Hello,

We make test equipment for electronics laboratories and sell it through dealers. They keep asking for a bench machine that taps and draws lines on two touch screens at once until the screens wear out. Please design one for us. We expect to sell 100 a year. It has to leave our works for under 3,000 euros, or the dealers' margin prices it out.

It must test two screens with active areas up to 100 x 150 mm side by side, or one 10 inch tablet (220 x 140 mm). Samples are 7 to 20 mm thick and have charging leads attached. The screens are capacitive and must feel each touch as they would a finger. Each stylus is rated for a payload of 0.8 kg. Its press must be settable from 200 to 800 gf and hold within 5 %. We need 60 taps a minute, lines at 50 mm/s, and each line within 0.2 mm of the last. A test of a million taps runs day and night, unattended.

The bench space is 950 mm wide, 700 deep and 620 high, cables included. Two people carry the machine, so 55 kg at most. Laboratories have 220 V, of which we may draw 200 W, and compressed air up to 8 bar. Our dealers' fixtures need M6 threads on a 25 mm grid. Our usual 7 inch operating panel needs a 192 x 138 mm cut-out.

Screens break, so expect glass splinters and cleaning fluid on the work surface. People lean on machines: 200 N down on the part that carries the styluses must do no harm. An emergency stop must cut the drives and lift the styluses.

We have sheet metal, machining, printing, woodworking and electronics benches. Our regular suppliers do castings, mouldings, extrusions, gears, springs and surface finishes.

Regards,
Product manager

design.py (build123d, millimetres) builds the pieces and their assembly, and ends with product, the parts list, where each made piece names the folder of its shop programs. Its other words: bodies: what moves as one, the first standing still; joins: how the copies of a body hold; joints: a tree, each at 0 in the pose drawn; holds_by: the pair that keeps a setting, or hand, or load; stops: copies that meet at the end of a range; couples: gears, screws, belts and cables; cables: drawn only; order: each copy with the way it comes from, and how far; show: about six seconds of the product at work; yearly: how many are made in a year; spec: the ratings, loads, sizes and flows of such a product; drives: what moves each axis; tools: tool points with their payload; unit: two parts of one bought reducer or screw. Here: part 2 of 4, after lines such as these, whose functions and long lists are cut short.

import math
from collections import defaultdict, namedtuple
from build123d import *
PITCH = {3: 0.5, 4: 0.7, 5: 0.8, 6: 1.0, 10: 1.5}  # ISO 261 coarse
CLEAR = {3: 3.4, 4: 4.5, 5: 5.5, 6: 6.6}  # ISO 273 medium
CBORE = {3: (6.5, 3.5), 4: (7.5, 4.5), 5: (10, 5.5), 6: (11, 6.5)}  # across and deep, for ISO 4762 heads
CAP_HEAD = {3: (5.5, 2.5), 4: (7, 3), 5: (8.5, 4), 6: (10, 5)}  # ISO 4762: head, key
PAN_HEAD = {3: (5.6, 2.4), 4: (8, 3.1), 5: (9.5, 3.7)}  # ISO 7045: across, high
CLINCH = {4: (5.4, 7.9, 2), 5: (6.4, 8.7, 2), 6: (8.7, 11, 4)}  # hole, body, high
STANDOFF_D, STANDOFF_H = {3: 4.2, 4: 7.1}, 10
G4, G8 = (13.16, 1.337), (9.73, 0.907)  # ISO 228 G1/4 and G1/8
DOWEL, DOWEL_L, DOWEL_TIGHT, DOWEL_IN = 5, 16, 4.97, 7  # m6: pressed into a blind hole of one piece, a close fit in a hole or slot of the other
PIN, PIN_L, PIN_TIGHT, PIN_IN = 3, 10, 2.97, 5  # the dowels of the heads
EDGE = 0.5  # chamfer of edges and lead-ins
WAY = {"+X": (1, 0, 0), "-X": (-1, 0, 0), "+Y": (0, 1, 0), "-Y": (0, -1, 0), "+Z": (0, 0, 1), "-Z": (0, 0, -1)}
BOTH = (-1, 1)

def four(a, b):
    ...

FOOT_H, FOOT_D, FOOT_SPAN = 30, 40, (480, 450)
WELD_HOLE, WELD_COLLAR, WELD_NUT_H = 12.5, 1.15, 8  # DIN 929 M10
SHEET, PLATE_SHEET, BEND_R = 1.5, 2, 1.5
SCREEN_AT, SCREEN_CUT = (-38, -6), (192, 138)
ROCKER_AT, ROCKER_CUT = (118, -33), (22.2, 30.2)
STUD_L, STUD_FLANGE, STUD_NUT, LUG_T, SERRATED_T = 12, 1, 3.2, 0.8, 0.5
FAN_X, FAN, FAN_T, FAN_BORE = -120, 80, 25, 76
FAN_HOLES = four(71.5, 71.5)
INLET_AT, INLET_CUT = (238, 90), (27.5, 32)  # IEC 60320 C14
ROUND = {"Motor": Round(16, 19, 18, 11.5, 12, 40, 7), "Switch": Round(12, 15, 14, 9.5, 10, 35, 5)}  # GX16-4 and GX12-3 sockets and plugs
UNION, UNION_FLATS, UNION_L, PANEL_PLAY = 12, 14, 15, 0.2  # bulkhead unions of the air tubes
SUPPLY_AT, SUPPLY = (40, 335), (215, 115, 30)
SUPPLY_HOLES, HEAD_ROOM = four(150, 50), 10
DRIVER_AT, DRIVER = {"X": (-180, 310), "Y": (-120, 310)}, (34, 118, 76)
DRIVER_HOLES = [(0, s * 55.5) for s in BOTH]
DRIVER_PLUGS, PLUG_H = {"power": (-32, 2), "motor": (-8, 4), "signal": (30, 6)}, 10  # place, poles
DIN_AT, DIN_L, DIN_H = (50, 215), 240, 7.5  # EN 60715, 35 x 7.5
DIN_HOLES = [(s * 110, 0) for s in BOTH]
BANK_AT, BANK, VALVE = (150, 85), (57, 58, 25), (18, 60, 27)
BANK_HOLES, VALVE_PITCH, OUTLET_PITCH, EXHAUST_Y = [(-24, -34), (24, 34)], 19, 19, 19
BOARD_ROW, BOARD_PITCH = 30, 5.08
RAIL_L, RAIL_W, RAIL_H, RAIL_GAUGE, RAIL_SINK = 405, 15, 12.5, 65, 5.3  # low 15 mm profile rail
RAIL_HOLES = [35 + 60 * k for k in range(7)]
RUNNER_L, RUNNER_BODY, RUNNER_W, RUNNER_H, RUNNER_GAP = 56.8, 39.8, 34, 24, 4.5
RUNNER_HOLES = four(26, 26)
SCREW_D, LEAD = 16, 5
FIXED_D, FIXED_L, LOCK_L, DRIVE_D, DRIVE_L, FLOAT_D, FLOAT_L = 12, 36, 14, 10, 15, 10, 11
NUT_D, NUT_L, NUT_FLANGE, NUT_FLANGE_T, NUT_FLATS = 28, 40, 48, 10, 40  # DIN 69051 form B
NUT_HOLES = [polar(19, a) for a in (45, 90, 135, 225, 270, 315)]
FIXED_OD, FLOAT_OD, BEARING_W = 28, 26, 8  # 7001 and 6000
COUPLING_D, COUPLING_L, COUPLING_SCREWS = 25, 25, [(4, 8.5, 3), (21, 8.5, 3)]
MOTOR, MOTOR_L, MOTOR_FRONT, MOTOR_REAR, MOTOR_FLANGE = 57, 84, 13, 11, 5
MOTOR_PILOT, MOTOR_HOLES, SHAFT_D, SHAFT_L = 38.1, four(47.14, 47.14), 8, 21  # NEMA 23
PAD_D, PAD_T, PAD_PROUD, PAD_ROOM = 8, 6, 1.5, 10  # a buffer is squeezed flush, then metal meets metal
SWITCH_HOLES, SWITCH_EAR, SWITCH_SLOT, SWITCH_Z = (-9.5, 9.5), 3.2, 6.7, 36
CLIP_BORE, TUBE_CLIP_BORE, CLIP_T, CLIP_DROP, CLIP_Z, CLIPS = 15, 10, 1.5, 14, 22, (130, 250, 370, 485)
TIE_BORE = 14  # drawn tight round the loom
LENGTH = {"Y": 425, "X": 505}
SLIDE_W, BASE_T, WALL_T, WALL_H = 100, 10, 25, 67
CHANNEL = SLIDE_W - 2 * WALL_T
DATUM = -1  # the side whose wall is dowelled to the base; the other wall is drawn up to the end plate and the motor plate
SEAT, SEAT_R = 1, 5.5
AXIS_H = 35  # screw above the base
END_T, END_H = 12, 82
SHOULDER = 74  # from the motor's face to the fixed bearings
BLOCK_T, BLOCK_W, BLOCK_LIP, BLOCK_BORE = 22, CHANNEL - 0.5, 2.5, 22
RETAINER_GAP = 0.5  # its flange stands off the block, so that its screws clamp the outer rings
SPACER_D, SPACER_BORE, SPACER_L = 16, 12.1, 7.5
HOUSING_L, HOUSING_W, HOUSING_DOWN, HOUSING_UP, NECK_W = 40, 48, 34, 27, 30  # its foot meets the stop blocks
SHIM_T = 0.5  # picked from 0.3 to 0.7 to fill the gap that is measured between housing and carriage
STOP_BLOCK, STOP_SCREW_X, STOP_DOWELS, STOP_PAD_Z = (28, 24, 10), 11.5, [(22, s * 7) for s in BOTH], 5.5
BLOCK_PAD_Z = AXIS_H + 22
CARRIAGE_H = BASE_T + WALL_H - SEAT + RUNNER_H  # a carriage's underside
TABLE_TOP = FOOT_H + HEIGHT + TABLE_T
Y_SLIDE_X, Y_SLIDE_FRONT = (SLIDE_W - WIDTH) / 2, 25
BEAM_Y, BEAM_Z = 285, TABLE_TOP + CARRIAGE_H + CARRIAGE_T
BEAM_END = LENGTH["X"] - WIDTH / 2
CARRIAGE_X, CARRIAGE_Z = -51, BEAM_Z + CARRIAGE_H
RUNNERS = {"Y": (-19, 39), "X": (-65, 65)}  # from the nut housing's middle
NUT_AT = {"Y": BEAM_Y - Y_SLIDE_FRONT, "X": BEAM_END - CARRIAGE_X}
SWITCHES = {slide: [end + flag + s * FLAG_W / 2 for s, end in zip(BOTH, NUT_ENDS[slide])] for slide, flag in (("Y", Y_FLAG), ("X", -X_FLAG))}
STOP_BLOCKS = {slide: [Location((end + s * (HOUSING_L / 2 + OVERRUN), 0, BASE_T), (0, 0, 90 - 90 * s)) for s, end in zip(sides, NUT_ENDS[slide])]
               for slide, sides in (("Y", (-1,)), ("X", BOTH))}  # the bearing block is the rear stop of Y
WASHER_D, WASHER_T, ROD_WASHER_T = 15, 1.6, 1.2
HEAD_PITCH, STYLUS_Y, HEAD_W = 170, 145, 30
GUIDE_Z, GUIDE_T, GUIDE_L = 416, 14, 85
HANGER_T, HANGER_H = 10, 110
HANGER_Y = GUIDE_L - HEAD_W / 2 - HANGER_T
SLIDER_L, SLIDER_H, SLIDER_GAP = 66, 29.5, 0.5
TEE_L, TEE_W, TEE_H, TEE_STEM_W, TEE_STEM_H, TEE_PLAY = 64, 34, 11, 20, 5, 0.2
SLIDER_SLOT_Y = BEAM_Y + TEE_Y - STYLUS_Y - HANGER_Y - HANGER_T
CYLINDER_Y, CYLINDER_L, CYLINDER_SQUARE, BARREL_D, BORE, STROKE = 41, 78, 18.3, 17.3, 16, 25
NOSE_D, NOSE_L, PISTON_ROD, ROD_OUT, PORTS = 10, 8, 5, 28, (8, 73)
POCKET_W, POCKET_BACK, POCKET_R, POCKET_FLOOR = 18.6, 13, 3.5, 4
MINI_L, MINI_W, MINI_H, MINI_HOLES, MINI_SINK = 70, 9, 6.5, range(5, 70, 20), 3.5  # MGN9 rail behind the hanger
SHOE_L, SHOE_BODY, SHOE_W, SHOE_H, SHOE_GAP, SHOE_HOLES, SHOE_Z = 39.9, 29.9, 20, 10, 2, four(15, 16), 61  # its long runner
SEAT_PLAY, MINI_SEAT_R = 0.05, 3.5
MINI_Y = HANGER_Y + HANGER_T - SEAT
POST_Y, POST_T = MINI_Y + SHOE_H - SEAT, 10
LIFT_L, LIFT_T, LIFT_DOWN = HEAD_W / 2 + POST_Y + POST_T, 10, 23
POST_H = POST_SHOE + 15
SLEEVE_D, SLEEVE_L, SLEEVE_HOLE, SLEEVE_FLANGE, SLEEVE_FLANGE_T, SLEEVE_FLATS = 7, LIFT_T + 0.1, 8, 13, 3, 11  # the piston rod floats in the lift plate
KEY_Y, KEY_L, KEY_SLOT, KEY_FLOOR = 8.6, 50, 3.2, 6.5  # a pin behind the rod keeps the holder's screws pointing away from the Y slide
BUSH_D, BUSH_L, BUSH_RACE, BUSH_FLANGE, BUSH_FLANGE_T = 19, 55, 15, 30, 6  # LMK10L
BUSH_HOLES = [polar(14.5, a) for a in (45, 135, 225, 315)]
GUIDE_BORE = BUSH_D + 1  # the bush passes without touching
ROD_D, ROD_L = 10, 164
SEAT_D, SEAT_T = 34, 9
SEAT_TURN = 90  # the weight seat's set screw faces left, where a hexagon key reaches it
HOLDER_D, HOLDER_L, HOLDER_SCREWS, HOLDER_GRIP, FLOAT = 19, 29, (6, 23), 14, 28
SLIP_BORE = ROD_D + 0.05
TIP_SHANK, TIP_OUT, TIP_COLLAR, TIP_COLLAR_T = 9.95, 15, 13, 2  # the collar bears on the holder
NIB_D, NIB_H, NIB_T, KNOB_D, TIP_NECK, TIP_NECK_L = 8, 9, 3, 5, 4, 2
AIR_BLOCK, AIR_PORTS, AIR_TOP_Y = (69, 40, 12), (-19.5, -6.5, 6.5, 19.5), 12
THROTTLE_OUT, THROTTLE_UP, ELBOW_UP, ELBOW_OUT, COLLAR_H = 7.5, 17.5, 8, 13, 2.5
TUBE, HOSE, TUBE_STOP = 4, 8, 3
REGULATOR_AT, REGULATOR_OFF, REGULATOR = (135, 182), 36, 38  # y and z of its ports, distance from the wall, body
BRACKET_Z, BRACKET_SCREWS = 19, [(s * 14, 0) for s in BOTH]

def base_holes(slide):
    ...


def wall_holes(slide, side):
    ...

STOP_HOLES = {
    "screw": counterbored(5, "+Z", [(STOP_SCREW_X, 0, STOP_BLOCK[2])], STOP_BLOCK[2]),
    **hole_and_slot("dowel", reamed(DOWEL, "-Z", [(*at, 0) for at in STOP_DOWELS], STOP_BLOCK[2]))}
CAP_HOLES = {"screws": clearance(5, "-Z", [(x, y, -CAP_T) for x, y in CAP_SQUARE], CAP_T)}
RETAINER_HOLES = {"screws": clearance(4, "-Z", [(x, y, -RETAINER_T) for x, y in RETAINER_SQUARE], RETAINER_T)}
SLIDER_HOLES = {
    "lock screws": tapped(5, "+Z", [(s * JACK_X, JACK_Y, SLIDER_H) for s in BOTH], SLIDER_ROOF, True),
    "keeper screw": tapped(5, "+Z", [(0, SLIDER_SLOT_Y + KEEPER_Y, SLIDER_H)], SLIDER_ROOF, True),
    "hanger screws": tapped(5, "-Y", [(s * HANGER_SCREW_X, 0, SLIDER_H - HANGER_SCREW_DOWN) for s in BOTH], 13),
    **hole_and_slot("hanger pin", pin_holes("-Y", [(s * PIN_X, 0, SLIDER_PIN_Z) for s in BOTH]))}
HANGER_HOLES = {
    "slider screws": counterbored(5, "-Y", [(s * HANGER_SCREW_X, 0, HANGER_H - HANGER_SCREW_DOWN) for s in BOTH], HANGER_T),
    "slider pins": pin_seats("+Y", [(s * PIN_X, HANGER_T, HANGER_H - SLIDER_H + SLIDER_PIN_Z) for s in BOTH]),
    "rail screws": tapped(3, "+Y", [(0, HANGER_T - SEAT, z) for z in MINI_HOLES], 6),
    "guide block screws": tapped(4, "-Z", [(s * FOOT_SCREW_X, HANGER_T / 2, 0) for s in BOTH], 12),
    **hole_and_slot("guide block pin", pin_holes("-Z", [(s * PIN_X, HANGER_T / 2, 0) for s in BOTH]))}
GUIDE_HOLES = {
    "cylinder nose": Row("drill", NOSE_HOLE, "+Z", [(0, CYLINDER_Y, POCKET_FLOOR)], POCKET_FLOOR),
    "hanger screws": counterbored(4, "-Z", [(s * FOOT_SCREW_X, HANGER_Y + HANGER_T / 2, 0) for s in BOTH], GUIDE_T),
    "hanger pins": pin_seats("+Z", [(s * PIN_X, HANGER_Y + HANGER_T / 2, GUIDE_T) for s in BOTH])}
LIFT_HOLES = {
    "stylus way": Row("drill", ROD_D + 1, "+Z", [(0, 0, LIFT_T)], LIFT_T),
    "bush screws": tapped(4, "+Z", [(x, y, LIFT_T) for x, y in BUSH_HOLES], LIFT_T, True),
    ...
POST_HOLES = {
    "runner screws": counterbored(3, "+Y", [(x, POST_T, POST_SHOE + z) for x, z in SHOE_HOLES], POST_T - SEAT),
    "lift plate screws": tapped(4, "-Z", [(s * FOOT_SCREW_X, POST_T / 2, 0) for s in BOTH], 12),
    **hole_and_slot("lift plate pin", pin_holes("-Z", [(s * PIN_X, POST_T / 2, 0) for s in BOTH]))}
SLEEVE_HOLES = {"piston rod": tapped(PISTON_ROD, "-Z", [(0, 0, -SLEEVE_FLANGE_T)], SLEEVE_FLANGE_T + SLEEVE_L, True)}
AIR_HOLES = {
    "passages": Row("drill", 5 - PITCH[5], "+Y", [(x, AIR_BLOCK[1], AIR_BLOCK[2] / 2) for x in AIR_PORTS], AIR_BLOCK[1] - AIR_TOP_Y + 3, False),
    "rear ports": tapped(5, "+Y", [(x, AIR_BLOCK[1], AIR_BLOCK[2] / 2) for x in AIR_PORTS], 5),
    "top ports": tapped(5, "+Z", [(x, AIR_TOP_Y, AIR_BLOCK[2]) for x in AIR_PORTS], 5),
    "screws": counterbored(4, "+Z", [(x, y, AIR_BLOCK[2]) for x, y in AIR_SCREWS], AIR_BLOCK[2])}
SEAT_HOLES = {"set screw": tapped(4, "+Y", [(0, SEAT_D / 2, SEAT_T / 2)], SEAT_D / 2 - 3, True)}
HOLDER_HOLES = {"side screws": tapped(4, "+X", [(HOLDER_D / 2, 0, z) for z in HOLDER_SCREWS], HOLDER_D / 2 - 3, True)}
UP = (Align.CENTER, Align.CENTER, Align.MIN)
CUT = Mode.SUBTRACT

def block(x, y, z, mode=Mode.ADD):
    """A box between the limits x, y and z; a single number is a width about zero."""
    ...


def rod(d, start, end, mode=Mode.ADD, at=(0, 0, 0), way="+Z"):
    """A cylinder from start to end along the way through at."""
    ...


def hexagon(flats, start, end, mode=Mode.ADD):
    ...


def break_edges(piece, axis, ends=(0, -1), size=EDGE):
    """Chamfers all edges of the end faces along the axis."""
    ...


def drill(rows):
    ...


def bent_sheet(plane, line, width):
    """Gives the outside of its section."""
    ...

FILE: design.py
def make_head_slider():
    """Its lock screws bear on the rail's top and draw its lips up under the rail's head."""
    with BuildPart() as slider:
        block(HEAD_W, (0, SLIDER_L), (0, SLIDER_H))
        break_edges(slider, Axis.Z, ends=(-1,))
        with Locations((0, SLIDER_SLOT_Y, -SLIDER_GAP)):
            block(HEAD_W, TEE_STEM_W + TEE_PLAY, (0, TEE_H), CUT)
            block(HEAD_W, TEE_W + 2 * TEE_PLAY, (TEE_STEM_H, TEE_H + 2 * TEE_PLAY), CUT)
        drill(SLIDER_HOLES)
    return slider.part


def make_hanger():
    with BuildPart() as hanger:
        block(HEAD_W, (0, HANGER_T), (0, HANGER_H))
        break_edges(hanger, Axis.Y)
        with BuildSketch(Plane.XZ.offset(-HANGER_T)):  # the lift rail's seat
            RectangleRounded(MINI_W + SEAT_PLAY, 2 * (MINI_L + MINI_SEAT_R + EDGE), MINI_SEAT_R)
        extrude(amount=SEAT, mode=CUT)
        drill(HANGER_HOLES)
    return hanger.part


def make_guide_block():
    with BuildPart() as guide:
        block(HEAD_W, (-HEAD_W / 2, GUIDE_L - HEAD_W / 2), (0, GUIDE_T))
        Hole(GUIDE_BORE / 2)
        break_edges(guide, Axis.Z)
        with BuildSketch(Plane.XY.offset(POCKET_FLOOR)):  # keeps the cylinder from turning; open toward its ports
            with Locations((-POCKET_BACK, CYLINDER_Y)):
                RectangleRounded(2 * HEAD_W, POCKET_W, POCKET_R, align=(Align.MIN, Align.CENTER))
        extrude(amount=GUIDE_T, mode=CUT)
        drill(GUIDE_HOLES)
    return guide.part


def make_lift_plate():
    with BuildPart() as plate:
        block(HEAD_W, (-HEAD_W / 2, LIFT_L - HEAD_W / 2), (0, LIFT_T))
        break_edges(plate, Axis.Z)
        drill(LIFT_HOLES)
    return plate.part


def make_lift_post():
    """Stands on the lift plate's tail and carries the runner that guides the lift."""
    with BuildPart() as post:
        block(HEAD_W, (0, POST_T), (0, POST_H))
        break_edges(post, Axis.Y)
        block(SHOE_W + SEAT_PLAY, (0, SEAT), (0, POST_H), CUT)
        drill(POST_HOLES)
    return post.part


def make_rod_sleeve():
    """The lift plate rests on its flange, at z = 0; the rod nut locks against its other end."""
    with BuildPart() as sleeve:
        rod(SLEEVE_FLANGE, -SLEEVE_FLANGE_T, 0)
        rod(SLEEVE_D, 0, SLEEVE_L)
        break_edges(sleeve, Axis.Z, size=EDGE / 2)
        for s in BOTH:
            block(SLEEVE_FLANGE, (s * SLEEVE_FLATS / 2, s * SLEEVE_FLANGE), (-SLEEVE_FLANGE_T, 0), CUT)
        drill(SLEEVE_HOLES)
    return sleeve.part


def make_air_block():
    with BuildPart() as junction:
        block(AIR_BLOCK[0], (0, AIR_BLOCK[1]), (0, AIR_BLOCK[2]))
        break_edges(junction, Axis.Z)
        drill(AIR_HOLES)
    return junction.part


def make_stylus_rod():
    with BuildPart() as shaft:
        rod(ROD_D, 0, ROD_L)  # h6, as ground
        break_edges(shaft, Axis.Z, size=2 * EDGE)
    return shaft.part


def make_weight_seat():
    with BuildPart() as seat:
        rod(SEAT_D, 0, SEAT_T)
        Hole(SLIP_BORE / 2)
        break_edges(seat, Axis.Z)
        drill(SEAT_HOLES)
    return seat.part


def make_tip_holder():
    with BuildPart() as holder:
        rod(HOLDER_D, 0, HOLDER_L)
        Hole(SLIP_BORE / 2)
        break_edges(holder, Axis.Z)
        block(KEY_SLOT, (KEY_FLOOR, HOLDER_D), (0, HOLDER_L), CUT)
        drill(HOLDER_HOLES)
    return holder.part


def make_tip():
    """The finger: the nib is pulled over its knob, and the nib's lowest point is the origin."""
    with BuildPart() as tip:
        rod(KNOB_D, NIB_T, NIB_H - TIP_NECK_L)
        rod(TIP_NECK, NIB_H - TIP_NECK_L, NIB_H)
        rod(NIB_D, NIB_H, TIP_OUT - TIP_COLLAR_T)
        rod(TIP_COLLAR, TIP_OUT - TIP_COLLAR_T, TIP_OUT)
        rod(TIP_SHANK, TIP_OUT, TIP_OUT + HOLDER_GRIP)
        break_edges(tip, Axis.Z)
    return tip.part


# ---------------------------------------------------------------- standard parts
def make_cap_screw(size, long):
    head, key = CAP_HEAD[size]
    with BuildPart() as screw:
        rod(size, -long, 0)
        rod(head, 0, size)
        break_edges(screw, Axis.Z, size=size / 10)
        hexagon(key, 0.45 * size, size, CUT)
    return screw.part


def make_pan_screw(size, long):
    head, high = PAN_HEAD[size]
    with BuildPart() as screw:
        rod(head, 0, high)
        fillet(screw.edges().sort_by(Axis.Z)[-1], 0.55 * high)
        rod(size, -long, 0)
        break_edges(screw, Axis.Z, ends=(0,), size=size / 10)
        block(size, size / 5, (high / 2, high), CUT)
        block(size / 5, size, (high / 2, high), CUT)
    return screw.part


def make_set_screw(size, long):
    with BuildPart() as screw:
        rod(size, -long, 0)
        break_edges(screw, Axis.Z, ends=(0,))
        hexagon(size / 2, -size / 2, 0, CUT)
    return screw.part


def make_nut(size, flats, high):
    with BuildPart() as nut:
        hexagon(flats, 0, high)
        Hole(size / 2)
    return nut.part


def make_fan_nut():
    with BuildPart() as nut:
        hexagon(7, 0, 3.2)
        rod(6.6, 3.2, 5)  # holds the nylon ring
        break_edges(nut, Axis.Z, ends=(-1,))
        Hole(4 / 2)
    return nut.part


def make_ring(bore, outside, high):
    with BuildPart() as ring:
        rod(outside, 0, high)
        Hole(bore / 2)
    return ring.part


def make_clinch_nut(size):
    shank, body, high = CLINCH[size]
    with BuildPart() as nut:
        rod(body, 0, high)
        rod(shank, -0.9, 0)
        Hole(size / 2)
    return nut.part


def make_dowel(d, long):
    with BuildPart() as pin:
        rod(d, 0, long)
        break_edges(pin, Axis.Z, size=d / 10)
    return pin.part


def make_pull_dowel():
    with BuildPart() as pin:
        add(make_dowel(DOWEL, DOWEL_L))
        rod(3, DOWEL_L - 6, DOWEL_L, CUT)
    return pin.part


def make_weld_nut():
    with BuildPart() as nut:
        hexagon(17, 0, WELD_NUT_H)
        rod(WELD_HOLE - 0.1, -WELD_COLLAR, 0)
        Hole(10 / 2)
    return nut.part


def make_nib():
    with BuildPart() as nib:
        rod(NIB_D, NIB_D / 2, NIB_H)
        with Locations((0, 0, NIB_D / 2)):
            Sphere(NIB_D / 2)
        rod(KNOB_D, NIB_T, NIB_H - TIP_NECK_L, CUT)
        rod(TIP_NECK, NIB_T, NIB_H, CUT)
    return nib.part


def make_weld_stud():
    with BuildPart() as stud:
        rod(5.5, 0, STUD_FLANGE)
        rod(4, 0, STUD_L)
    return stud.part


def make_ring_terminal():
    with BuildPart() as terminal:
        rod(8, 0, LUG_T)
        block((0, 10), 4, (0, LUG_T))
        rod(4.9, 8, 18, at=(0, 0, 2.5), way="+X")
        rod(2.6, 12, 18, CUT, (0, 0, 2.5), "+X")
        Hole(4.3 / 2)
    return terminal.part


def make_foot_pad():
    with BuildPart() as pad:
        rod(FOOT_D, 0, 14)
        break_edges(pad, Axis.Z, ends=(-1,), size=5)
    return pad.part


def make_foot_stud():
    with BuildPart() as stud:
        hexagon(17, 14, 20)
        rod(10, 20, 50)
    return stud.part


def make_grommet(hole, bore):
    with BuildPart() as grommet:
        rod(hole + 4, 0, 2)
        rod(hole + 3, -SHEET - 2, -SHEET)
        fillet(grommet.edges(), 0.8)
        rod(hole, -SHEET, 0)
        Hole(bore / 2)
    return grommet.part


def make_socket(kind):
    size = ROUND[kind]
    with BuildPart() as socket:
        rod(size.thread, 4.5 - size.back, size.front)
        rod(size.thread - 6, -size.back, 0)
        break_edges(socket, Axis.Z, ends=(-1,), size=0.4)
        rod(size.ring, -2.5, 0)
        rod(size.thread - 2.8, 1, size.front, CUT)
        block(2.2, (0, size.thread / 2 - 0.8), (1, size.front), CUT)  # keyway
    return socket.part


def make_plug(kind):
    size = ROUND[kind]
    with BuildPart() as plug:
        rod(size.ring, 4.5, size.front + 3)
        rod(size.thread, 4.5, size.front, CUT)
        rod(size.thread - 3.1, 1, size.front)
        block(2, (0, size.thread / 2 - 1), (1, size.front))  # key
        rod(size.ring - 2, size.front + 3, size.long - 9)
        rod(size.cable + 4, size.long - 9, size.long)
        block(size.ring - 2, 4, (size.long - 6, size.long - 1))
        rod(size.cable, size.long - 12, size.long, CUT)
    return plug.part


def make_cable_tie():
    with BuildPart() as tie:
        rod(TIE_BORE + 2, -1.8, 1.8)
        block(5, (-TIE_BORE / 2 - 4, 0), 6)
        Hole(TIE_BORE / 2)
    return tie.part


def make_clip(bore):
    """The wall is y = 0, the screw the y axis."""
    centre = (0, bore / 2 + CLIP_T, -CLIP_DROP)
    with BuildPart() as clip:
        block(10, (0, 2 * CLIP_T), (-CLIP_DROP, 5))
        rod(bore + 2 * CLIP_T, -5, 5, at=centre, way="+X")
        rod(bore, -5, 5, CUT, centre, "+X")
        rod(CLEAR[4], 0, 2 * CLIP_T, CUT, way="+Y")
    return clip.part


def make_buffer():
    with BuildPart() as pad:
        rod(PAD_D, -PAD_T, 0)
        break_edges(pad, Axis.Z, ends=(0,))
    return pad.part


# ---------------------------------------------------------------- bought drive parts
def rail_section(play):
    half, waist = RAIL_W / 2 + play, RAIL_W / 2 - 2 + play
    with BuildSketch(Plane.YZ) as section:
        Polygon((0, 0), (half, 0), (half, 4.5), (waist, 6.5), (waist, 8), (half, 10), (half, RAIL_H - 1 + play), (half - 1, RAIL_H + play), (0, RAIL_H + play), align=None)
        mirror(about=Plane.YZ)
    return section.sketch


def make_rail():
    with BuildPart() as rail:
        extrude(rail_section(0), RAIL_L, dir=WAY["+X"])
        with Locations(*[(x, 0, RAIL_H) for x in RAIL_HOLES]):
            CounterBoreHole(CLEAR[4] / 2, CBORE[4][0] / 2, RAIL_SINK)
    return rail.part


def make_runner():
    """Guide block with its return caps, end seals and grease nipple."""
    with BuildPart() as runner:
        block(RUNNER_BODY, RUNNER_W, (RUNNER_GAP, RUNNER_H))
        block(RUNNER_L - 3, RUNNER_W - 0.6, (RUNNER_GAP, RUNNER_H - 0.6))
        block(RUNNER_L, RUNNER_W - 1.2, (RUNNER_GAP, RUNNER_H - 1.2))
        rod(3, 0, RUNNER_L / 2 + 3, at=(0, 0, 18.5), way="+X")
        rod(5, RUNNER_L / 2 + 3, RUNNER_L / 2 + 5.5, at=(0, 0, 18.5), way="+X")
        extrude(rail_section(0.05), RUNNER_L, both=True, mode=CUT)
        with Locations(*[(x, y, RUNNER_H) for x, y in RUNNER_HOLES]):
            Hole(4 / 2, 6)
    return runner.part


def mini_section(play):
    with BuildSketch() as section:
        Rectangle(MINI_W + 2 * play, MINI_H + play, align=(Align.CENTER, Align.MIN))
        with Locations(*[(s * MINI_W / 2, MINI_H - 2) for s in BOTH]):
            Circle(0.9 - play, mode=CUT)
    return section.sketch


def make_lift_rail():
    """Stands along z; its seat is y = 0."""
    with BuildPart() as rail:
        extrude(mini_section(0), MINI_L)
        with Locations(*[Plane((0, MINI_H, z), z_dir=WAY["+Y"]) for z in MINI_HOLES]):
            CounterBoreHole(3.5 / 2, 6 / 2, MINI_SINK)
    return rail.part


def make_lift_runner():
    with BuildPart() as runner:
        block(SHOE_W, (SHOE_GAP, SHOE_H), SHOE_BODY)
        block(SHOE_W - 0.6, (SHOE_GAP, SHOE_H - 0.3), SHOE_L)
        extrude(mini_section(0.02), SHOE_L, both=True, mode=CUT)
        for x, z in SHOE_HOLES:
            rod(3, SHOE_H - 3, SHOE_H, CUT, (x, 0, z), "+Y")
    return runner.part


def thread_length(slide):
    return LENGTH[slide] - SHOULDER - END_T


def make_ball_screw(slide):
    """The floating bearing's shoulder lies on z = 0."""
    long = thread_length(slide)
    with BuildPart() as screw:
        rod(FLOAT_D, -FLOAT_L, 0)
        rod(SCREW_D, 0, long)
        rod(FIXED_D, long, long + FIXED_L)
        rod(DRIVE_D, long + FIXED_L, long + FIXED_L + DRIVE_L)
        break_edges(screw, Axis.Z)
        rod(FLOAT_D, -BEARING_W - 1.1, -BEARING_W, CUT)  # DIN 471 groove
        rod(9.6, -BEARING_W - 1.1, -BEARING_W)
    return screw.part


def make_ball_nut():
    """The flange's seat lies on z = 0."""
    with BuildPart() as nut:
        with BuildSketch():
            Circle(NUT_FLANGE / 2)
            Rectangle(NUT_FLATS, NUT_FLANGE, mode=Mode.INTERSECT)
            with Locations(*NUT_HOLES):
                Circle(CLEAR[5] / 2, mode=CUT)
        extrude(amount=-NUT_FLANGE_T)
        rod(NUT_D - 0.02, 0, NUT_L)  # g6
        break_edges(nut, Axis.Z, ends=(-1,))
        Hole(SCREW_D / 2)
    return nut.part


def make_circlip():
    with BuildPart() as clip:
        with BuildSketch():
            with Locations((0, 0.4)):
                Circle(6.2)
            with Locations((-2.7, -6.2), (2.7, -6.2)):
                Circle(1.7)
                Circle(0.75, mode=CUT)
            Circle(9.6 / 2, mode=CUT)
            Rectangle(2.2, 10, align=(Align.CENTER, Align.MAX), mode=CUT)
        extrude(amount=1)
    return clip.part

def make_coupling():
    """Along x: the screw's hub, the flexing middle, the motor's hub."""
    with BuildPart() as coupling:
        rod(COUPLING_D, 0, COUPLING_L, way="+X")
        rod(SHAFT_D, 0, COUPLING_L, CUT, way="+X")
        rod(DRIVE_D, 0, 14, CUT, way="+X")
        break_edges(coupling, Axis.X)
        for x, s in ((8, 1), (10.8, -1), (13.6, -1), (16.4, 1)):
            block((x, x + 0.6), (-s * 3, s * COUPLING_D), COUPLING_D, CUT)
        for x, y, z in COUPLING_SCREWS:
            block((x - 4.2, x + 4.2), (0, COUPLING_D), 1, CUT)
            rod(6, z, COUPLING_D, CUT, (x, y, 0))
            rod(CLEAR[3], 0, z, CUT, (x, y, 0))
            rod(3, -COUPLING_D, 0, CUT, (x, y, 0))
    return coupling.part


def motor_section(start, end):
    with BuildSketch(Plane.XY.offset(start)) as section:
        Rectangle(MOTOR - 0.6, MOTOR - 0.6)
        with Locations(*four(MOTOR, MOTOR)):
            RectangleRounded(19.5, 19.5, 4.5, mode=CUT)
    extrude(section.sketch, end - start)


def make_motor_flange():
    """The flange's face lies on z = 0."""
    with BuildPart() as flange:
        with BuildSketch():
            RectangleRounded(MOTOR, MOTOR, 4)
            with Locations(*MOTOR_HOLES):
                Circle(5 / 2, mode=CUT)
        extrude(amount=-MOTOR_FLANGE)
        motor_section(-MOTOR_FRONT, -MOTOR_FLANGE)
        rod(MOTOR_PILOT - 0.04, 0, 1.6)
        Hole(SHAFT_D / 2 + 0.05)
    return flange.part


def make_motor_stator():
    with BuildPart() as stator:
        motor_section(MOTOR_REAR - MOTOR_L, -MOTOR_FRONT)
        Hole(35.4 / 2)
    return stator.part


def make_motor_end():
    with BuildPart() as end:
        motor_section(-MOTOR_L, MOTOR_REAR - MOTOR_L)
        break_edges(end, Axis.Z, ends=(0,))
        rod(SHAFT_D + 0.1, 2 - MOTOR_L, 0, CUT)
        rod(9, MOTOR / 2 - 1, MOTOR / 2 + 3, at=(0, 0, MOTOR_REAR / 2 - MOTOR_L), way="-Y")  # cable outlet
    return end.part


def make_motor_rotor():
    with BuildPart() as rotor:
        rod(SHAFT_D, 3 - MOTOR_L, SHAFT_L)
        break_edges(rotor, Axis.Z)
        rod(35, MOTOR_REAR - MOTOR_L + 0.2, -MOTOR_FRONT - 0.2)
        block(SHAFT_D, (SHAFT_D / 2 - 0.5, SHAFT_D), (SHAFT_L - 15, SHAFT_L), CUT)
    return rotor.part


def make_photo_switch():
    """The wall is y = 0; the flag passes along x."""
    with BuildPart() as switch:
        block(26, (0, SWITCH_EAR), 6.4)
        block(6.4, (0, 2 * SWITCH_SLOT), (-10, 12))
        block(6.4, (SWITCH_SLOT - 2.5, SWITCH_SLOT + 2.5), (3, 12), CUT)
        for x in SWITCH_HOLES:
            rod(CLEAR[3], 0, SWITCH_EAR, CUT, (x, 0, 0), "+Y")
    return switch.part


def make_ball_bush():
    with BuildPart() as bush:
        with BuildSketch():
            Rectangle(BUSH_FLANGE, BUSH_FLANGE)
            Circle(20, mode=Mode.INTERSECT)
            with Locations(*BUSH_HOLES):
                Circle(CLEAR[4] / 2, mode=CUT)
        extrude(amount=BUSH_FLANGE_T)
        rod(BUSH_D, 0, BUSH_L)
        break_edges(bush, Axis.Z, ends=(-1,))
        Hole(ROD_D / 2 + 1)
        rod(BUSH_RACE, 2, BUSH_L - 2, CUT)
    return bush.part


def make_ball_cage():
    """Two lengths of four ball rows in their retainer."""
    with BuildPart() as cage:
        rod(BUSH_RACE, 2, BUSH_L - 2)
        Hole(ROD_D / 2 + 0.02)
        rod(ROD_D + 1, BUSH_L / 2 - 3, BUSH_L / 2 + 3, CUT)
        with PolarLocations(ROD_D / 2, 4, 45):
            Hole(1.2)
    return cage.part


# ---------------------------------------------------------------- bought air parts
def make_cylinder():
    """The shoulder lies on z = 0, the nose below it; the ports face +x."""
    with BuildPart() as body:
        for start, end in ((0, 13), (CYLINDER_L - 11, CYLINDER_L)):
            block(CYLINDER_SQUARE, CYLINDER_SQUARE, (start, end))
        chamfer(body.edges().filter_by(Axis.Z), 2.5)
        rod(BARREL_D, 0, CYLINDER_L)
        rod(NOSE_D, -NOSE_L, 0)
        rod(BORE, 20, 40 + STROKE, CUT)
        rod(PISTON_ROD + 0.1, -NOSE_L, 20, CUT)
        for z in PORTS:
            rod(5, 4, CYLINDER_SQUARE, CUT, (0, 0, z), "+X")
        rod(2, *PORTS, CUT, (4.5, 0, 0))
    return body.part


def make_piston():
    with BuildPart() as piston:
        rod(PISTON_ROD, -ROD_OUT, 20 + STROKE)
        rod(BORE - 0.1, 20 + STROKE, 40 + STROKE)
        break_edges(piston, Axis.Z)
    return piston.part


def make_throttle_stem():
    """The seat lies on z = 0: thread, hexagon, stem, lock nut and the needle's knob."""
    with BuildPart() as stem:
        rod(5, -3.5, 14)
        hexagon(8, 0, 3)
        hexagon(7, 12, 15)
        rod(2.5, 14, 23)
        rod(6.5, 16, 18)
        rod(5.5, 21, 24.5)
        rod(2, -3.5, THROTTLE_OUT + 1.5, CUT)
        rod(2, 0, 3, CUT, (0, 0, THROTTLE_OUT), "+Y")
    return stem.part


def tube_socket(tube, start, mouth, at=(0, 0, 0), way="+Z"):
    rod(tube, start, mouth, CUT, at, way)
    rod(tube + 2.1, mouth - 3.1, mouth, CUT, at, way)
    rod(tube + 2.9, mouth - 3.1, mouth - 2, CUT, at, way)


def banjo(high, out):
    """A swivel ring on a 5 mm stem with a tube socket toward +y."""
    rod(9, 3, 12)
    rod(7, 0, 7, at=(0, 0, high), way="+Y")
    rod(10.5, 6.5, out, at=(0, 0, high), way="+Y")
    rod(5, 3, 12, CUT)
    rod(2, 0, out, CUT, (0, 0, high), "+Y")
    tube_socket(TUBE, 8, out, (0, 0, high), "+Y")


def make_throttle_body():
    with BuildPart() as body:
        banjo(THROTTLE_OUT, THROTTLE_UP)
    return body.part


def make_elbow_stem():
    with BuildPart() as stem:
        rod(5, -3.5, 12)
        hexagon(8, 0, 3)
        rod(7, 12, 13)
        rod(2, -3.5, ELBOW_UP + 1.5, CUT)
        rod(2, 0, 3, CUT, (0, 0, ELBOW_UP), "+Y")
    return stem.part


def make_elbow_body():
    with BuildPart() as body:
        banjo(ELBOW_UP, ELBOW_OUT)
    return body.part


def make_collar(tube):
    """The release ring; its barbed sleeve snaps into the socket's mouth, which is z = 0."""
    with BuildPart() as collar:
        rod(tube + 2, -3, 0.7)
        with Locations((0, 0, -3)):
            Cone(tube / 2 + 1, tube / 2 + 1.4, 1, align=UP)
        rod(tube + 7, 0.7, COLLAR_H)
        Hole(tube / 2 + 0.1)
    return collar.part


FITTINGS = {"Block fitting": ((5, PITCH[5]), 3.5, 9, TUBE, 13), "Valve fitting": (G8, 6, 12, TUBE, 14), "Hose fitting": (G4, 7, 15, HOSE, 18)}  # thread, its length, flats, tube, high


def make_fitting(name):
    (thread, _), long, flats, tube, high = FITTINGS[name]
    with BuildPart() as fitting:
        rod(thread, -long, 0)
        hexagon(flats, 0, 5)
        rod(flats - 0.5, 5, high)
        rod(tube - 2, -long, high, CUT)
        tube_socket(tube, TUBE_STOP, high)
    return fitting.part


def make_union():
    """The wall's outside is z = 0."""
    with BuildPart() as union:
        rod(UNION, -UNION_L, UNION_L)
        hexagon(UNION_FLATS, 0, 4)
        Hole(TUBE / 2 - 0.5)
        for way in ("+Z", "-Z"):
            tube_socket(TUBE, TUBE_STOP, UNION_L, way=way)
    return union.part


PRESSURE_SWITCH_L = 42


def make_pressure_switch():
    with BuildPart() as switch:
        rod(G4[0], -8, 0)
        hexagon(19, 0, 12)
        rod(18, 12, PRESSURE_SWITCH_L - 8)
        rod(10, PRESSURE_SWITCH_L - 8, PRESSURE_SWITCH_L)
        rod(2, -8, 4, CUT)
    return switch.part


def make_silencer():
    with BuildPart() as silencer:
        rod(G4[0], -7, 0)
        hexagon(15, 0, 4)
        with Locations((0, 0, 4)):
            Cone(6.5, 4.5, 14, align=UP)
        rod(7, -7, 15, CUT)
    return silencer.part


def make_regulator():
    """The ports lie on the y axis, the gauge's on +x."""
    with BuildPart() as body:
        block(REGULATOR, REGULATOR, (-22, 10))
        chamfer(body.edges().filter_by(Axis.Z), 8)
        rod(REGULATOR - 1, 10, BRACKET_Z)
        rod(28, -28, -22)
        rod(30, BRACKET_Z, 31)
        rod(26, 31, 33)
        with Locations((0, 0, 33)):  # the knob
            Cone(15, 14.5, 26, align=UP)
        fillet(body.edges().sort_by(Axis.Z)[-1], 2)
        for way in ("+Y", "-Y"):
            rod(G4[0], REGULATOR / 2 - 10, REGULATOR, CUT, way=way)
            rod(6, 0, REGULATOR, CUT, way=way)
        rod(G8[0], REGULATOR / 2 - 8, REGULATOR, CUT, way="+X")
        rod(2, 0, REGULATOR, CUT, way="+X")
    return body.part


def make_regulator_ring():
    with BuildPart() as ring:
        rod(39, 0, 6)
        with PolarLocations(20.5, 12):
            Hole(2)
        Hole(30 / 2)
    return ring.part


def make_regulator_bracket():
    with BuildPart() as bracket:
        bent_sheet(Plane.XZ, [(0, BRACKET_Z + SHEET), (-REGULATOR_OFF, BRACKET_Z + SHEET), (-REGULATOR_OFF, -8)], REGULATOR)
        rod(REGULATOR, BRACKET_Z, BRACKET_Z + SHEET)
        Hole(30.4 / 2)
        for y, z in BRACKET_SCREWS:
            rod(CLEAR[4], 0, REGULATOR_OFF, CUT, (0, y, z), "-X")
    return bracket.part


def make_gauge_case():
    with BuildPart() as case:
        rod(42, 7, 24)
        fillet(case.edges().sort_by(Axis.Z)[0], 3)
        rod(41, 24, 31)
        rod(38, 28, 31, CUT)
        hexagon(11, 0, 7)
        rod(G8[0], -6, 0)
    return case.part


def make_gauge_bezel():
    with BuildPart() as bezel:
        rod(43, 24, 33)
        fillet(bezel.edges().sort_by(Axis.Z)[-1], 1.5)
        rod(41, 24, 31, CUT)
        Hole(37 / 2)
    return bezel.part


def make_gauge_dial():
    with BuildPart() as dial:
        rod(38, 28, 29)
        with BuildSketch(Plane.XY.offset(29)):
            with PolarLocations(15, 11, -45, 270, endpoint=True):
                Rectangle(4, 0.6)
        extrude(amount=-0.3, mode=CUT)
        with BuildSketch(Plane.XY.offset(29)):  # the hand, at rest
            Circle(2)
            with PolarLocations(5, 1, 225):
                Rectangle(16, 1)
        extrude(amount=1)
    return dial.part


def make_valve_base():
    with BuildPart() as base:
        block(*BANK[:2], (0, BANK[2]))
        block(BANK[0], BANK[1] + 20, (0, 3))
        with Locations(*BANK_HOLES):
            Hole(CLEAR[4] / 2)
        for y in (-EXHAUST_Y, 0, EXHAUST_Y):
            rod(G4[0], BANK[0] / 2 - 10, BANK[0], CUT, (0, y, BANK[2] / 2), "+X")
            rod(8, -VALVE_PITCH, BANK[0], CUT, (0, y, BANK[2] / 2), "+X")
            for s in BOTH:
                rod(5, BANK[2] / 2, BANK[2], CUT, (s * VALVE_PITCH / 2, y, 0))
        rod(G4[0], BANK[0] / 2 - 10, BANK[0], CUT, (0, 0, BANK[2] / 2), "-X")
    return base.part


def make_valve_body():
    with BuildPart() as body:
        block(*VALVE[:2], (0, VALVE[2]))
        for s in BOTH:
            rod(G8[0], VALVE[2] - 8, VALVE[2], CUT, (0, s * OUTLET_PITCH / 2, 0))
    return body.part


COIL_Y, COIL_H = 56, 50


def make_valve_coil():
    with BuildPart() as coil:
        block(VALVE[0] - 1, (VALVE[1] / 2, 70), (1, VALVE[2]))
        block(VALVE[0] - 2, (COIL_Y - 9, COIL_Y + 9), (VALVE[2], COIL_H))
        rod(12, 70, 76, at=(0, 0, 14), way="+Y")
    return coil.part


# ---------------------------------------------------------------- bought electrics
SCREEN, SCREEN_T, SCREEN_BACK, FOIL_H, GLASS = (200, 146), 7, 27, 99, (154, 87)
SCREEN_CLAMPS = four(SCREEN_CUT[0] + 10, 90)
STOP_BACK, STOP_TRAVEL = 47, 4
ROCKER_TABS, ROCKER_BACK, ROCKER_TILT = four(11, 12), 26, 8
INLET_TABS, INLET_BACK = {"L": (7, -2), "N": (-7, -2), "PE": (0, 8)}, 32
PLC, RELAY, BREAKER, TERMINAL = (75, 90, 75), (22.5, 99, 114), (36, 80, 68), (6.2, 42, 40)
RELAY_ENTRY = (62, 98)
PLC_ENTRY, BREAKER_ENTRY, SUPPLY_ENTRY, SUPPLY_PITCH = 45, 18, 13.6, 9.5


def make_touch_panel():
    with BuildPart() as panel:
        with BuildSketch():
            RectangleRounded(*SCREEN, 4)
        extrude(amount=SCREEN_T)
        break_edges(panel, Axis.Z, ends=(-1,), size=1)
        block(SCREEN[0] - 2, FOIL_H, (SCREEN_T - 0.5, SCREEN_T), CUT)
        block(*GLASS, (SCREEN_T - 2, SCREEN_T), CUT)
        block(SCREEN_CUT[0] - 1, SCREEN_CUT[1] - 1, (-SCREEN_BACK, 0))
        for x, y in SCREEN_CLAMPS:
            with Locations(Location((x, y), 0 if x > 0 else 180)):
                block((-12, 0), 10, (-18, -12), CUT)
                block((-12, -9), 11.2, (-18, -12), CUT)
    return panel.part


def make_touch_foil():
    with BuildPart() as foil:
        block(SCREEN[0] - 2, FOIL_H, (SCREEN_T - 0.5, SCREEN_T))
        block(*GLASS, (0, SCREEN_T), CUT)
    return foil.part


def make_touch_glass():
    with BuildPart() as glass:
        block(*GLASS, (SCREEN_T - 2, SCREEN_T - 0.3))
    return glass.part


def make_panel_clamp():
    """Hooks into the case toward -x; its screw bears on the control plate's back."""
    with BuildPart() as clamp:
        with BuildSketch(Plane.XY.offset(-18)):
            Polygon((4, 0), (4, 5), (-9, 5), (-9, 5.5), (-12, 5), (-12, 4.2), (-3, 4.2), (-3, 0), align=None)
            mirror(about=Plane.XZ)
        extrude(amount=6)
        rod(4, -22, -SHEET)
        rod(7, -24.5, -22)
    return clamp.part


def make_stop_body():
    with BuildPart() as body:
        rod(29.5, 0, 8)
        break_edges(body, Axis.Z, ends=(-1,), size=1)
        rod(22, -18, 0)
        rod(16.1, -6, 8, CUT)
    return body.part


def make_stop_head():
    with BuildPart() as head:
        with BuildSketch(Plane.XZ):
            with BuildLine():
                Polyline((0, 26), (0, STOP_TRAVEL - 6), (8, STOP_TRAVEL - 6), (8, 13), (18.5, 13), (20, 15), (20, 21), (18, 23.5))
                RadiusArc((18, 23.5), (0, 26), -66)
            make_face()
        revolve(axis=Axis.Z)
    return head.part


def make_stop_contacts():
    with BuildPart() as contacts:
        block(30, 30, (-24, -18))
        for s in BOTH:
            block((s * 0.5, s * 10.5), 38, (-STOP_BACK, -24))
    return contacts.part


def snap_wedges(plane, cut, wide):
    with BuildSketch(plane) as wedges:
        Polygon((cut / 2 - 0.2, -SHEET), (cut / 2 - 0.2, -11), (cut / 2 + 0.5, -SHEET), align=None)
        mirror(about=Plane.YZ)
    extrude(wedges.sketch, wide / 2, both=True)


def make_rocker_housing():
    with BuildPart() as housing:
        block(ROCKER_CUT[0] + 3.5, ROCKER_CUT[1] + 2, (0, 2.2))
        break_edges(housing, Axis.Z, ends=(-1,))
        block(ROCKER_CUT[0] - 0.3, ROCKER_CUT[1] - 0.3, (-17, 0))
        snap_wedges(Plane.YZ, ROCKER_CUT[1], 10)
        block(17.4, 24.4, (-6, 2.2), CUT)
        rod(2.1, -10, 10, CUT, way="+X")
        with Locations(*ROCKER_TABS):
            block(6.3, 0.8, (-ROCKER_BACK, -17))
    return housing.part


def make_rocker():
    with BuildPart() as rocker:
        with BuildSketch(Plane.YZ):
            Polygon((-11, -2), (11, -2), (11, 5.5), (0, 4), (-11, 5.5), align=None, rotation=-ROCKER_TILT)
        extrude(amount=8.5, both=True)
        rod(2, -9.9, 9.9, way="+X")
    return rocker.part


def make_inlet():
    with BuildPart() as inlet:
        block(31, 36, (0, 3))
        block(INLET_CUT[0] - 0.3, INLET_CUT[1] - 0.3, (-24, 0))
        snap_wedges(Plane.XZ, INLET_CUT[0], 10)
        block(24.4, (-3.2, 13.2), (-14, 3), CUT)
        block(22, (-14, -6.5), (2.5, 3), CUT)  # fuse drawer
        with Locations((-7, 3), (7, 3), (0, 7)):
            block(2, 4, (-14, 0))
        with Locations(*INLET_TABS.values()):
            block(0.8, 6.3, (-INLET_BACK, -24))
    return inlet.part


def make_power_supply():
    long, wide, high = SUPPLY
    with BuildPart() as supply:
        block(long, wide, (0, high))
        block((long / 2 - 17, long / 2), wide - 3, (7, high), CUT)
        with Locations((long / 2 - 7, 0)):
            with GridLocations(1, SUPPLY_PITCH, 1, 9):
                block(14, SUPPLY_PITCH - 1.5, (7, 18))
        with Locations((-8, 0)):
            with GridLocations(12, 50, 14, 2):
                block(4, 40, (high - 1, high), CUT)
        with Locations(*SUPPLY_HOLES):
            Hole(4 / 2, 5.5)
    return supply.part


def make_driver():
    wide, long, high = DRIVER
    with BuildPart() as driver:
        block(wide, long, (0, 3))
        block(wide, long - 18, (0, high))
        with Locations((-wide / 2, 0)):  # fins
            with GridLocations(1, 9, 1, 10):
                block(14, 6, (3, high), CUT)
        with Locations(*DRIVER_HOLES):
            Hole(CLEAR[4] / 2)
    return driver.part


def make_driver_plugs():
    with BuildPart() as plugs:
        block(10, 92, (0, 2))
        for y, poles in DRIVER_PLUGS.values():
            with Locations((0, y)):
                block(12, poles * BOARD_PITCH, (0, PLUG_H))
    return plugs.part


def make_din_rail():
    with BuildPart() as rail:
        block(DIN_L, 27, (0, DIN_H))
        block(DIN_L, 35, (DIN_H - 1, DIN_H))
        block(DIN_L, 25, (1, DIN_H), CUT)
        with Locations(*DIN_HOLES):
            Hole(CLEAR[4] / 2)
    return rail.part


def din_foot(wide):
    """Catches under both lips of the rail, whose top is z = 0."""
    with BuildSketch(Plane.YZ) as catches:
        Polygon((17.6, 0), (17.6, -1), (17, -1), (17.6, -4), (20, -4), (20, 0), align=None)
        mirror(about=Plane.YZ)
    extrude(catches.sketch, wide / 2, both=True)


def make_controller():
    with BuildPart() as controller:
        block(*PLC[:2], (0, PLC_ENTRY + 8))
        block(PLC[0], PLC[1] - 32, (0, PLC[2]))
        with Locations((0, 0, PLC_ENTRY + 8)):
            with GridLocations(6.5, PLC[1] - 14, 11, 2):
                Hole(2.2, 3)
        din_foot(PLC[0])
    return controller.part


def make_safety_relay():
    with BuildPart() as relay:
        block(*RELAY[:2], (0, RELAY_ENTRY[1] + 7))
        block(RELAY[0], RELAY[1] - 40, (0, RELAY[2]))
        with Locations((0, 0, RELAY_ENTRY[1] + 7)):
            with GridLocations(5, RELAY[1] - 14, 4, 2):
                Hole(1.8, 3)
        din_foot(RELAY[0])
    return relay.part


def make_breaker():
    with BuildPart() as breaker:
        block(*BREAKER[:2], (0, 44))
        block(BREAKER[0], 45, (0, BREAKER[2]))
        block(BREAKER[0] - 4, (2, 10), (0, BREAKER[2] + 8))
        with Locations(*[(x, y, 44) for x, y in four(BREAKER[0] / 2, 62)]):
            Hole(3, 6)
        din_foot(BREAKER[0])
    return breaker.part


def make_rail_terminal():
    with BuildPart() as terminal:
        block(*TERMINAL[:2], (0, TERMINAL[2]))
        chamfer(terminal.edges().filter_by(Axis.X).group_by(Axis.Z)[-1], 9)
        with Locations(*[(0, s * 7, TERMINAL[2]) for s in BOTH]):
            Hole(2, 8)
        din_foot(TERMINAL[0])
    return terminal.part


def make_fan_frame():
    with BuildPart() as frame:
        with BuildSketch():
            RectangleRounded(FAN, FAN, 4)
            Circle(FAN_BORE / 2, mode=CUT)
            with Locations(*FAN_HOLES):
                Circle(4.3 / 2, mode=CUT)
        extrude(amount=FAN_T)
        block(FAN - 1, 3, (FAN_T - 3, FAN_T))
        block(3, FAN - 1, (FAN_T - 3, FAN_T))
        rod(34, FAN_T - 3, FAN_T)
        rod(8, 6, FAN_T)
    return frame.part


def make_fan_rotor():
    with BuildPart() as rotor:
        rod(34, 2, FAN_T - 3.2)
        with PolarLocations(25.5, 7):
            with Locations((0, 0, 12)):
                Box(21, 20, 1.2, rotation=(45, 0, 0))
        rod(8.1, 5.9, FAN_T, CUT)
    return rotor.part


# ---------------------------------------------------------------- putting it together
PLACES, BODIES, JOINS = defaultdict(list), defaultdict(list), []


def facing(at, way):
    """A place whose z axis looks that way; where it can, its y axis points up."""
    z = Vector(WAY[way])
    return Location(Plane(at, x_dir=(1, 0, 0) if z.Z else Vector(0, 0, 1).cross(z), z_dir=z))


def spot(place, *at):
    return (place * Pos(*at)).position


def heading(place, way):
    return spot(place, *WAY[way]) - place.position


class Bench:
    """Pieces in the order in which they are fitted; places and ways count from the bench's origin."""

    def __init__(self, body, origin=Location()):
        self.body, self.origin, self.steps = body, origin, []

    def copy(self, piece, place, body=None):
        PLACES[piece].append(self.origin * place)
        name = f"{piece}-{len(PLACES[piece])}"
        BODIES[body or self.body].append(name)
        return name

    def step(self, names, way, travel):
        self.steps.append({"put": names, "from": list(heading(self.origin, way)), "travel": travel} if self.steps else {"put": names})
        return names

    def fit(self, piece, places=Location(), way="+Z", travel=40, body=None, join=None):
        names = [self.copy(piece, place, body) for place in (places if isinstance(places, list) else [places])]
        JOINS.extend([name, *join] for name in names if join)
        return self.step(names, way, travel)[0]

    def unit(self, parts, way="+Z", travel=40, join=None):
        """The parts of one bought unit, each as piece, place and, if it moves, body."""
        names = self.step([self.copy(*part) for part in parts], way, travel)
        if join:
            JOINS.append([names[0], *join])
        return names

    def screws(self, piece, seats, way, body=None):
        self.fit(piece, [facing(at, way) for at in seats], way, int(piece.rpartition("x")[2]) + 10, body)

    def screw_down(self, place, row, long):
        """A cap screw in each hole of a row of the piece at that place."""
        way = next(w for w in WAY if heading(place, row.face).dot(Vector(WAY[w])) > 0.9)
        self.screws(f"Cap screw M{row.size}x{long}", [spot(place, *at) - Vector(WAY[way]) * row.sink for at in row.at], way)

    def dowels(self, place, row, into, down=DOWEL_IN, piece="Dowel"):
        way = next(w for w in WAY if heading(place, row.face).dot(Vector(WAY[w])) > 0.9)
        self.fit(piece, [place * facing(at, row.face) * Pos(0, 0, -down) for at in row.at], way, 25, join=(into, "press"))

    def pins(self, place, row, into):
        self.dowels(place, row, into, PIN_IN, "Head pin")

    def fitting(self, name, at, way):
        body, collar = self.unit([(name, facing(at, way)), (name + " collar", facing(at, way) * Pos(0, 0, FITTINGS[name][4]))], way, 15)
        JOINS.append([collar, body, "snap"])

    def swivel(self, name, place, socket, way):
        """An elbow whose body sits tight on the O-rings of its stem."""
        stem, body, collar = self.unit([(name + " stem", place), (name + " body", place), (name + " collar", place * facing((0, *socket), "+Y"))], way, 20)
        JOINS.extend([[body, stem, "press"], [collar, body, "snap"]])

    def take(self, name, bench, way, travel):
        self.steps.append({"group": name, "steps": bench.steps})
        self.step(["@" + name], way, travel)


SLIDE_AT = {"Y": Location((Y_SLIDE_X, Y_SLIDE_FRONT, TABLE_TOP), (0, 0, 90)), "X": Location((BEAM_END, BEAM_Y, BEAM_Z), (0, 0, 180))}
SWITCH_SIDE, MOTOR_TURN = {"Y": 1, "X": -1}, {"Y": 0, "X": -90}
WALLS = {("Y", 1): "Y left wall", ("Y", -1): "Y right wall", ("X", 1): "X front wall", ("X", -1): "X rear wall"}


def on_screw(x, way="+X"):
    return facing((x, 0, BASE_T + AXIS_H), way)


def on_wall(slide, x, z):
    side = SWITCH_SIDE[slide]
    return Location((x, side * SLIDE_W / 2, BASE_T + z), (0, 0, 90 - 90 * side))


def build_screw(slide, fixed, moving):
    turning, long, nut = slide.lower() + " screw", LENGTH[slide], NUT_AT[slide]
    shoulder, flange = long - SHOULDER, nut - HOUSING_L / 2
    b = Bench(fixed, SLIDE_AT[slide])
    screw, _ = b.unit([(f"{slide} ball screw", on_screw(END_T), turning), (f"{slide} ball nut", on_screw(flange), moving)])
    b.fit("Nut housing", Pos(nut, 0, BASE_T + AXIS_H), "+X", 240, moving)
    b.screws("Cap screw M5x20", [spot(on_screw(flange), y, z, -NUT_FLANGE_T) for y, z in NUT_HOLES], "-X", moving)
    housing = b.fit("Bearing block", Pos(shoulder - BLOCK_LIP, 0, BASE_T), "+X", 70)
    if slide == "Y":
        b.fit("Buffer", facing((shoulder - BLOCK_LIP + PAD_T - PAD_PROUD, 0, BASE_T + BLOCK_PAD_Z), "+X"), "-X", 10, join=(housing, "glue"))
    for x in (shoulder, shoulder + BEARING_W):  # the lock nut closes the gap that is ground between the inner rings, and so preloads the pair
        b.unit([("Fixed bearing inner", on_screw(x), turning), ("Fixed bearing outer", on_screw(x))], "+X", 60, (screw, "press"))  # a push fit under the lock nut
    retainer = on_screw(shoulder - BLOCK_LIP + BLOCK_T + RETAINER_GAP, "-X")
    b.fit("Bearing retainer", retainer, "+X", 50)
    b.screw_down(retainer, RETAINER_HOLES["screws"], 12)
    b.fit("Bearing spacer", on_screw(shoulder + 2 * BEARING_W), "+X", 45, turning)
    b.fit("Lock nut", on_screw(shoulder + 2 * BEARING_W + SPACER_L), "+X", 40, turning)
    hub = Pos(long - SHAFT_L - DRIVE_L, 0, BASE_T + AXIS_H)
    coupling = b.fit("Coupling", hub, "+X", 30, turning, (screw, "clamp"))
    b.unit([("Floating bearing inner", on_screw(END_T - BEARING_W), turning), ("Floating bearing outer", on_screw(END_T - BEARING_W))], "-X", 20,
           (screw, "press"))  # a push fit behind the circlip
    b.fit("Circlip", on_screw(END_T - BEARING_W, "-X"), "-X", 10, turning, (screw, "snap"))
    return b, coupling, hub


def build_slide(slide, fixed, moving):
    turning, long = slide.lower() + " screw", LENGTH[slide]
    b, holes = Bench(fixed, SLIDE_AT[slide]), base_holes(slide)
    walls = {s: Pos(0, s * CHANNEL / 2, BASE_T) for s in BOTH}
    from_below = {s: holes["wall screws"]._replace(at=[at for at in holes["wall screws"].at if at[1] * s > 0]) for s in BOTH}
    base = b.fit(f"{slide} base")
    for row in ("wall dowels", "bearing block dowels", "stop block dowels"):
        b.dowels(Location(), holes[row], base)
    for at in STOP_BLOCKS[slide]:
        stop = b.fit("Stop block", at)
        b.screw_down(at, STOP_HOLES["screw"], 12)
        b.fit("Buffer", at * facing((PAD_T - PAD_PROUD, 0, STOP_PAD_Z), "+X"), "+Z", 15, join=(stop, "glue"))
    b.fit(WALLS[slide, DATUM], walls[DATUM])
    b.screw_down(Location(), from_below[DATUM], 16)
    screw, coupling, hub = build_screw(slide, fixed, moving)
    b.take(turning, screw, "+Z", 100)
    b.screw_down(Location(), holes["bearing block screws"], 16)
    b.fit("End plate", Pos(0, 0, BASE_T), "-X")
    plate = b.fit("Motor plate", Pos(long - END_T, 0, BASE_T), "+X")
    for s in (DATUM, -DATUM):
        rows = wall_holes(slide, s)
        if s != DATUM:
            b.fit(WALLS[slide, s], walls[s], rows["end plate screws"].face)
        for row in (rows["motor plate dowel"], rows["motor plate dowel's slot"]):
            b.dowels(walls[s], row, plate, DOWEL_L + row.sink, "Pull dowel")
        b.screw_down(walls[s], rows["motor plate screws"], 16)
        b.screw_down(walls[s], rows["end plate screws"], 30)
    b.screw_down(Location(), from_below[-DATUM], 16)
    rails = [Pos(0, s * RAIL_GAUGE / 2, CARRIAGE_H - RUNNER_H) for s in BOTH]
    b.fit("Rail", rails)
    b.screws("Cap screw M4x16", [spot(rail, x, 0, RAIL_H - RAIL_SINK) for rail in rails for x in RAIL_HOLES], "+Z")
    for x, turn in zip(RUNNERS[slide], (180, 0)):
        b.fit("Runner", [rail * Location((NUT_AT[slide] + x, 0, 0), (0, 0, turn)) for rail in rails], "+X", RAIL_L, moving)
    b.fit("Bearing cap", on_screw(0), "-X")
    b.screw_down(on_screw(0), CAP_HOLES["screws"], 16)
    motor = on_screw(long, "-X") * Rot(0, 0, -MOTOR_TURN[slide])
    b.unit([("Motor rotor", motor, turning), ("Motor flange", motor), ("Motor stator", motor), ("Motor end", motor)], "+X", join=(coupling, "clamp"))
    b.screws("Cap screw M4x16", [spot(motor, x, y, -MOTOR_FLANGE) for x, y in MOTOR_HOLES], "+X")
    b.screws("Cap screw M3x10", [spot(hub, *at) for at in COUPLING_SCREWS], "+Z", turning)
    b.fit("Housing shim", Pos(NUT_AT[slide], 0, CARRIAGE_H - SHIM_T), body=moving)
    way = "+Y" if SWITCH_SIDE[slide] > 0 else "-Y"
    switches = [on_wall(slide, x, SWITCH_Z) for x in SWITCHES[slide]]
    b.fit("Photo switch", switches, way)
    b.screws("Cap screw M3x10", [spot(switch, x, SWITCH_EAR, 0) for switch in switches for x in SWITCH_HOLES], way)
    return b


HEAD_AT = {hand: Pos(CARRIAGE_X + s * HEAD_PITCH / 2, STYLUS_Y, GUIDE_Z) for hand, s in zip(("left", "right"), BOTH)}
CYLINDER_AT = Pos(0, CYLINDER_Y, POCKET_FLOOR)
THROTTLES = [CYLINDER_AT * facing((CYLINDER_SQUARE / 2, 0, z), "+X") for z in PORTS]
HOLDER_Z = -LIFT_DOWN - FLOAT - HOLDER_L


def build_head(hand):
    lift = hand + " lift"
    b = Bench("carriage", HEAD_AT[hand])
    guide = b.fit("Guide block")
    b.pins(Location(), GUIDE_HOLES["hanger pins"], guide)
    at = Pos(0, HANGER_Y, GUIDE_T)
    hanger = b.fit("Hanger", at)
    b.screw_down(Location(), GUIDE_HOLES["hanger screws"], 20)
    b.fit("Lift rail", Pos(0, MINI_Y, GUIDE_T), "+Y")
    b.screws("Cap screw M3x8", [(0, MINI_Y + MINI_H - MINI_SINK, GUIDE_T + z) for z in MINI_HOLES], "+Y")
    b.fit("Lift runner", Pos(0, MINI_Y, SHOE_Z), "-Z", MINI_L + 15, lift)
    b.pins(at, HANGER_HOLES["slider pins"], hanger)
    b.fit("Head slider", at * Pos(0, HANGER_T, HANGER_H - SLIDER_H), "+Y")
    b.screw_down(at, HANGER_HOLES["slider screws"], 16)
    b.unit([("Cylinder", CYLINDER_AT), ("Piston", CYLINDER_AT, lift)], travel=50)
    b.fit("Nose nut", facing((0, CYLINDER_Y, 0), "-Z"), "-Z")
    sleeve = Pos(0, CYLINDER_Y, -LIFT_DOWN)
    b.fit("Rod nut", sleeve * Pos(0, 0, SLEEVE_L + ROD_WASHER_T), "-Z", 20, lift)
    b.fit("Rod washer", sleeve * Pos(0, 0, SLEEVE_L), "-Z", 20, lift)
    for port in THROTTLES:
        b.swivel("Throttle", port, (THROTTLE_UP, THROTTLE_OUT), "+X")
    p, post = Bench(lift, HEAD_AT[hand] * Pos(0, 0, -LIFT_DOWN)), Pos(0, POST_Y, LIFT_T)
    plate = p.fit("Lift plate")
    p.fit("Key pin", Pos(0, KEY_Y, LIFT_T - KEY_L), "-Z", 15, join=(plate, "press"))
    p.pins(Location(), LIFT_HOLES["post pins"], plate)
    JOINS.append([*p.unit([(piece, Pos(0, 0, LIFT_T)) for piece in ("Ball cage", "Ball bush")]), "press"])  # end rings hold the cage
    p.screws("Cap screw M4x16", [(x, y, LIFT_T + BUSH_FLANGE_T) for x, y in BUSH_HOLES], "+Z")
    p.fit("Lift post", post)
    p.screw_down(Location(), LIFT_HOLES["post screws"], 16)
    b.take(lift, p, "-Z", POST_H + 15)
    b.body = lift
    b.screw_down(Pos(0, 0, -LIFT_DOWN) * post, POST_HOLES["runner screws"], 8)
    b.fit("Rod sleeve", sleeve, "-Z", 20)
    return b

def fit_stylus(b, hand):
    stylus, at = hand + " stylus", HEAD_AT[hand]
    r = Bench(stylus, at * Rot(0, 0, SEAT_TURN))
    r.fit("Stylus rod", Pos(0, 0, HOLDER_Z + HOLDER_L - HOLDER_GRIP))
    seat = LIFT_T - LIFT_DOWN + BUSH_L
    r.fit("Weight seat", Pos(0, 0, seat), travel=70)
    r.screws("Set screw M4x10", [(0, ROD_D / 2 + 10, seat + SEAT_T / 2)], "+Y")
    b.take(stylus, r, "+Z", 120)
    b.fit("Tip holder", at * Pos(0, 0, HOLDER_Z), "-Z", 20, stylus)
    tip = b.fit("Tip", at * Pos(0, 0, HOLDER_Z - TIP_OUT), "-Z", 20, stylus)
    b.fit("Nib", at * Pos(0, 0, HOLDER_Z - TIP_OUT), "-Z", 10, stylus, (tip, "snap"))
    b.screws("Cap screw M4x10", [spot(at, d / 2 + 10, 0, HOLDER_Z + z) for d, z in zip((TIP_SHANK, ROD_D), HOLDER_SCREWS)], "+X", stylus)


MOUNT_TOP = FOOT_H + STANDOFF_H + PLATE_SHEET
BOARD_Z = STANDOFF_H - PLATE_SHEET
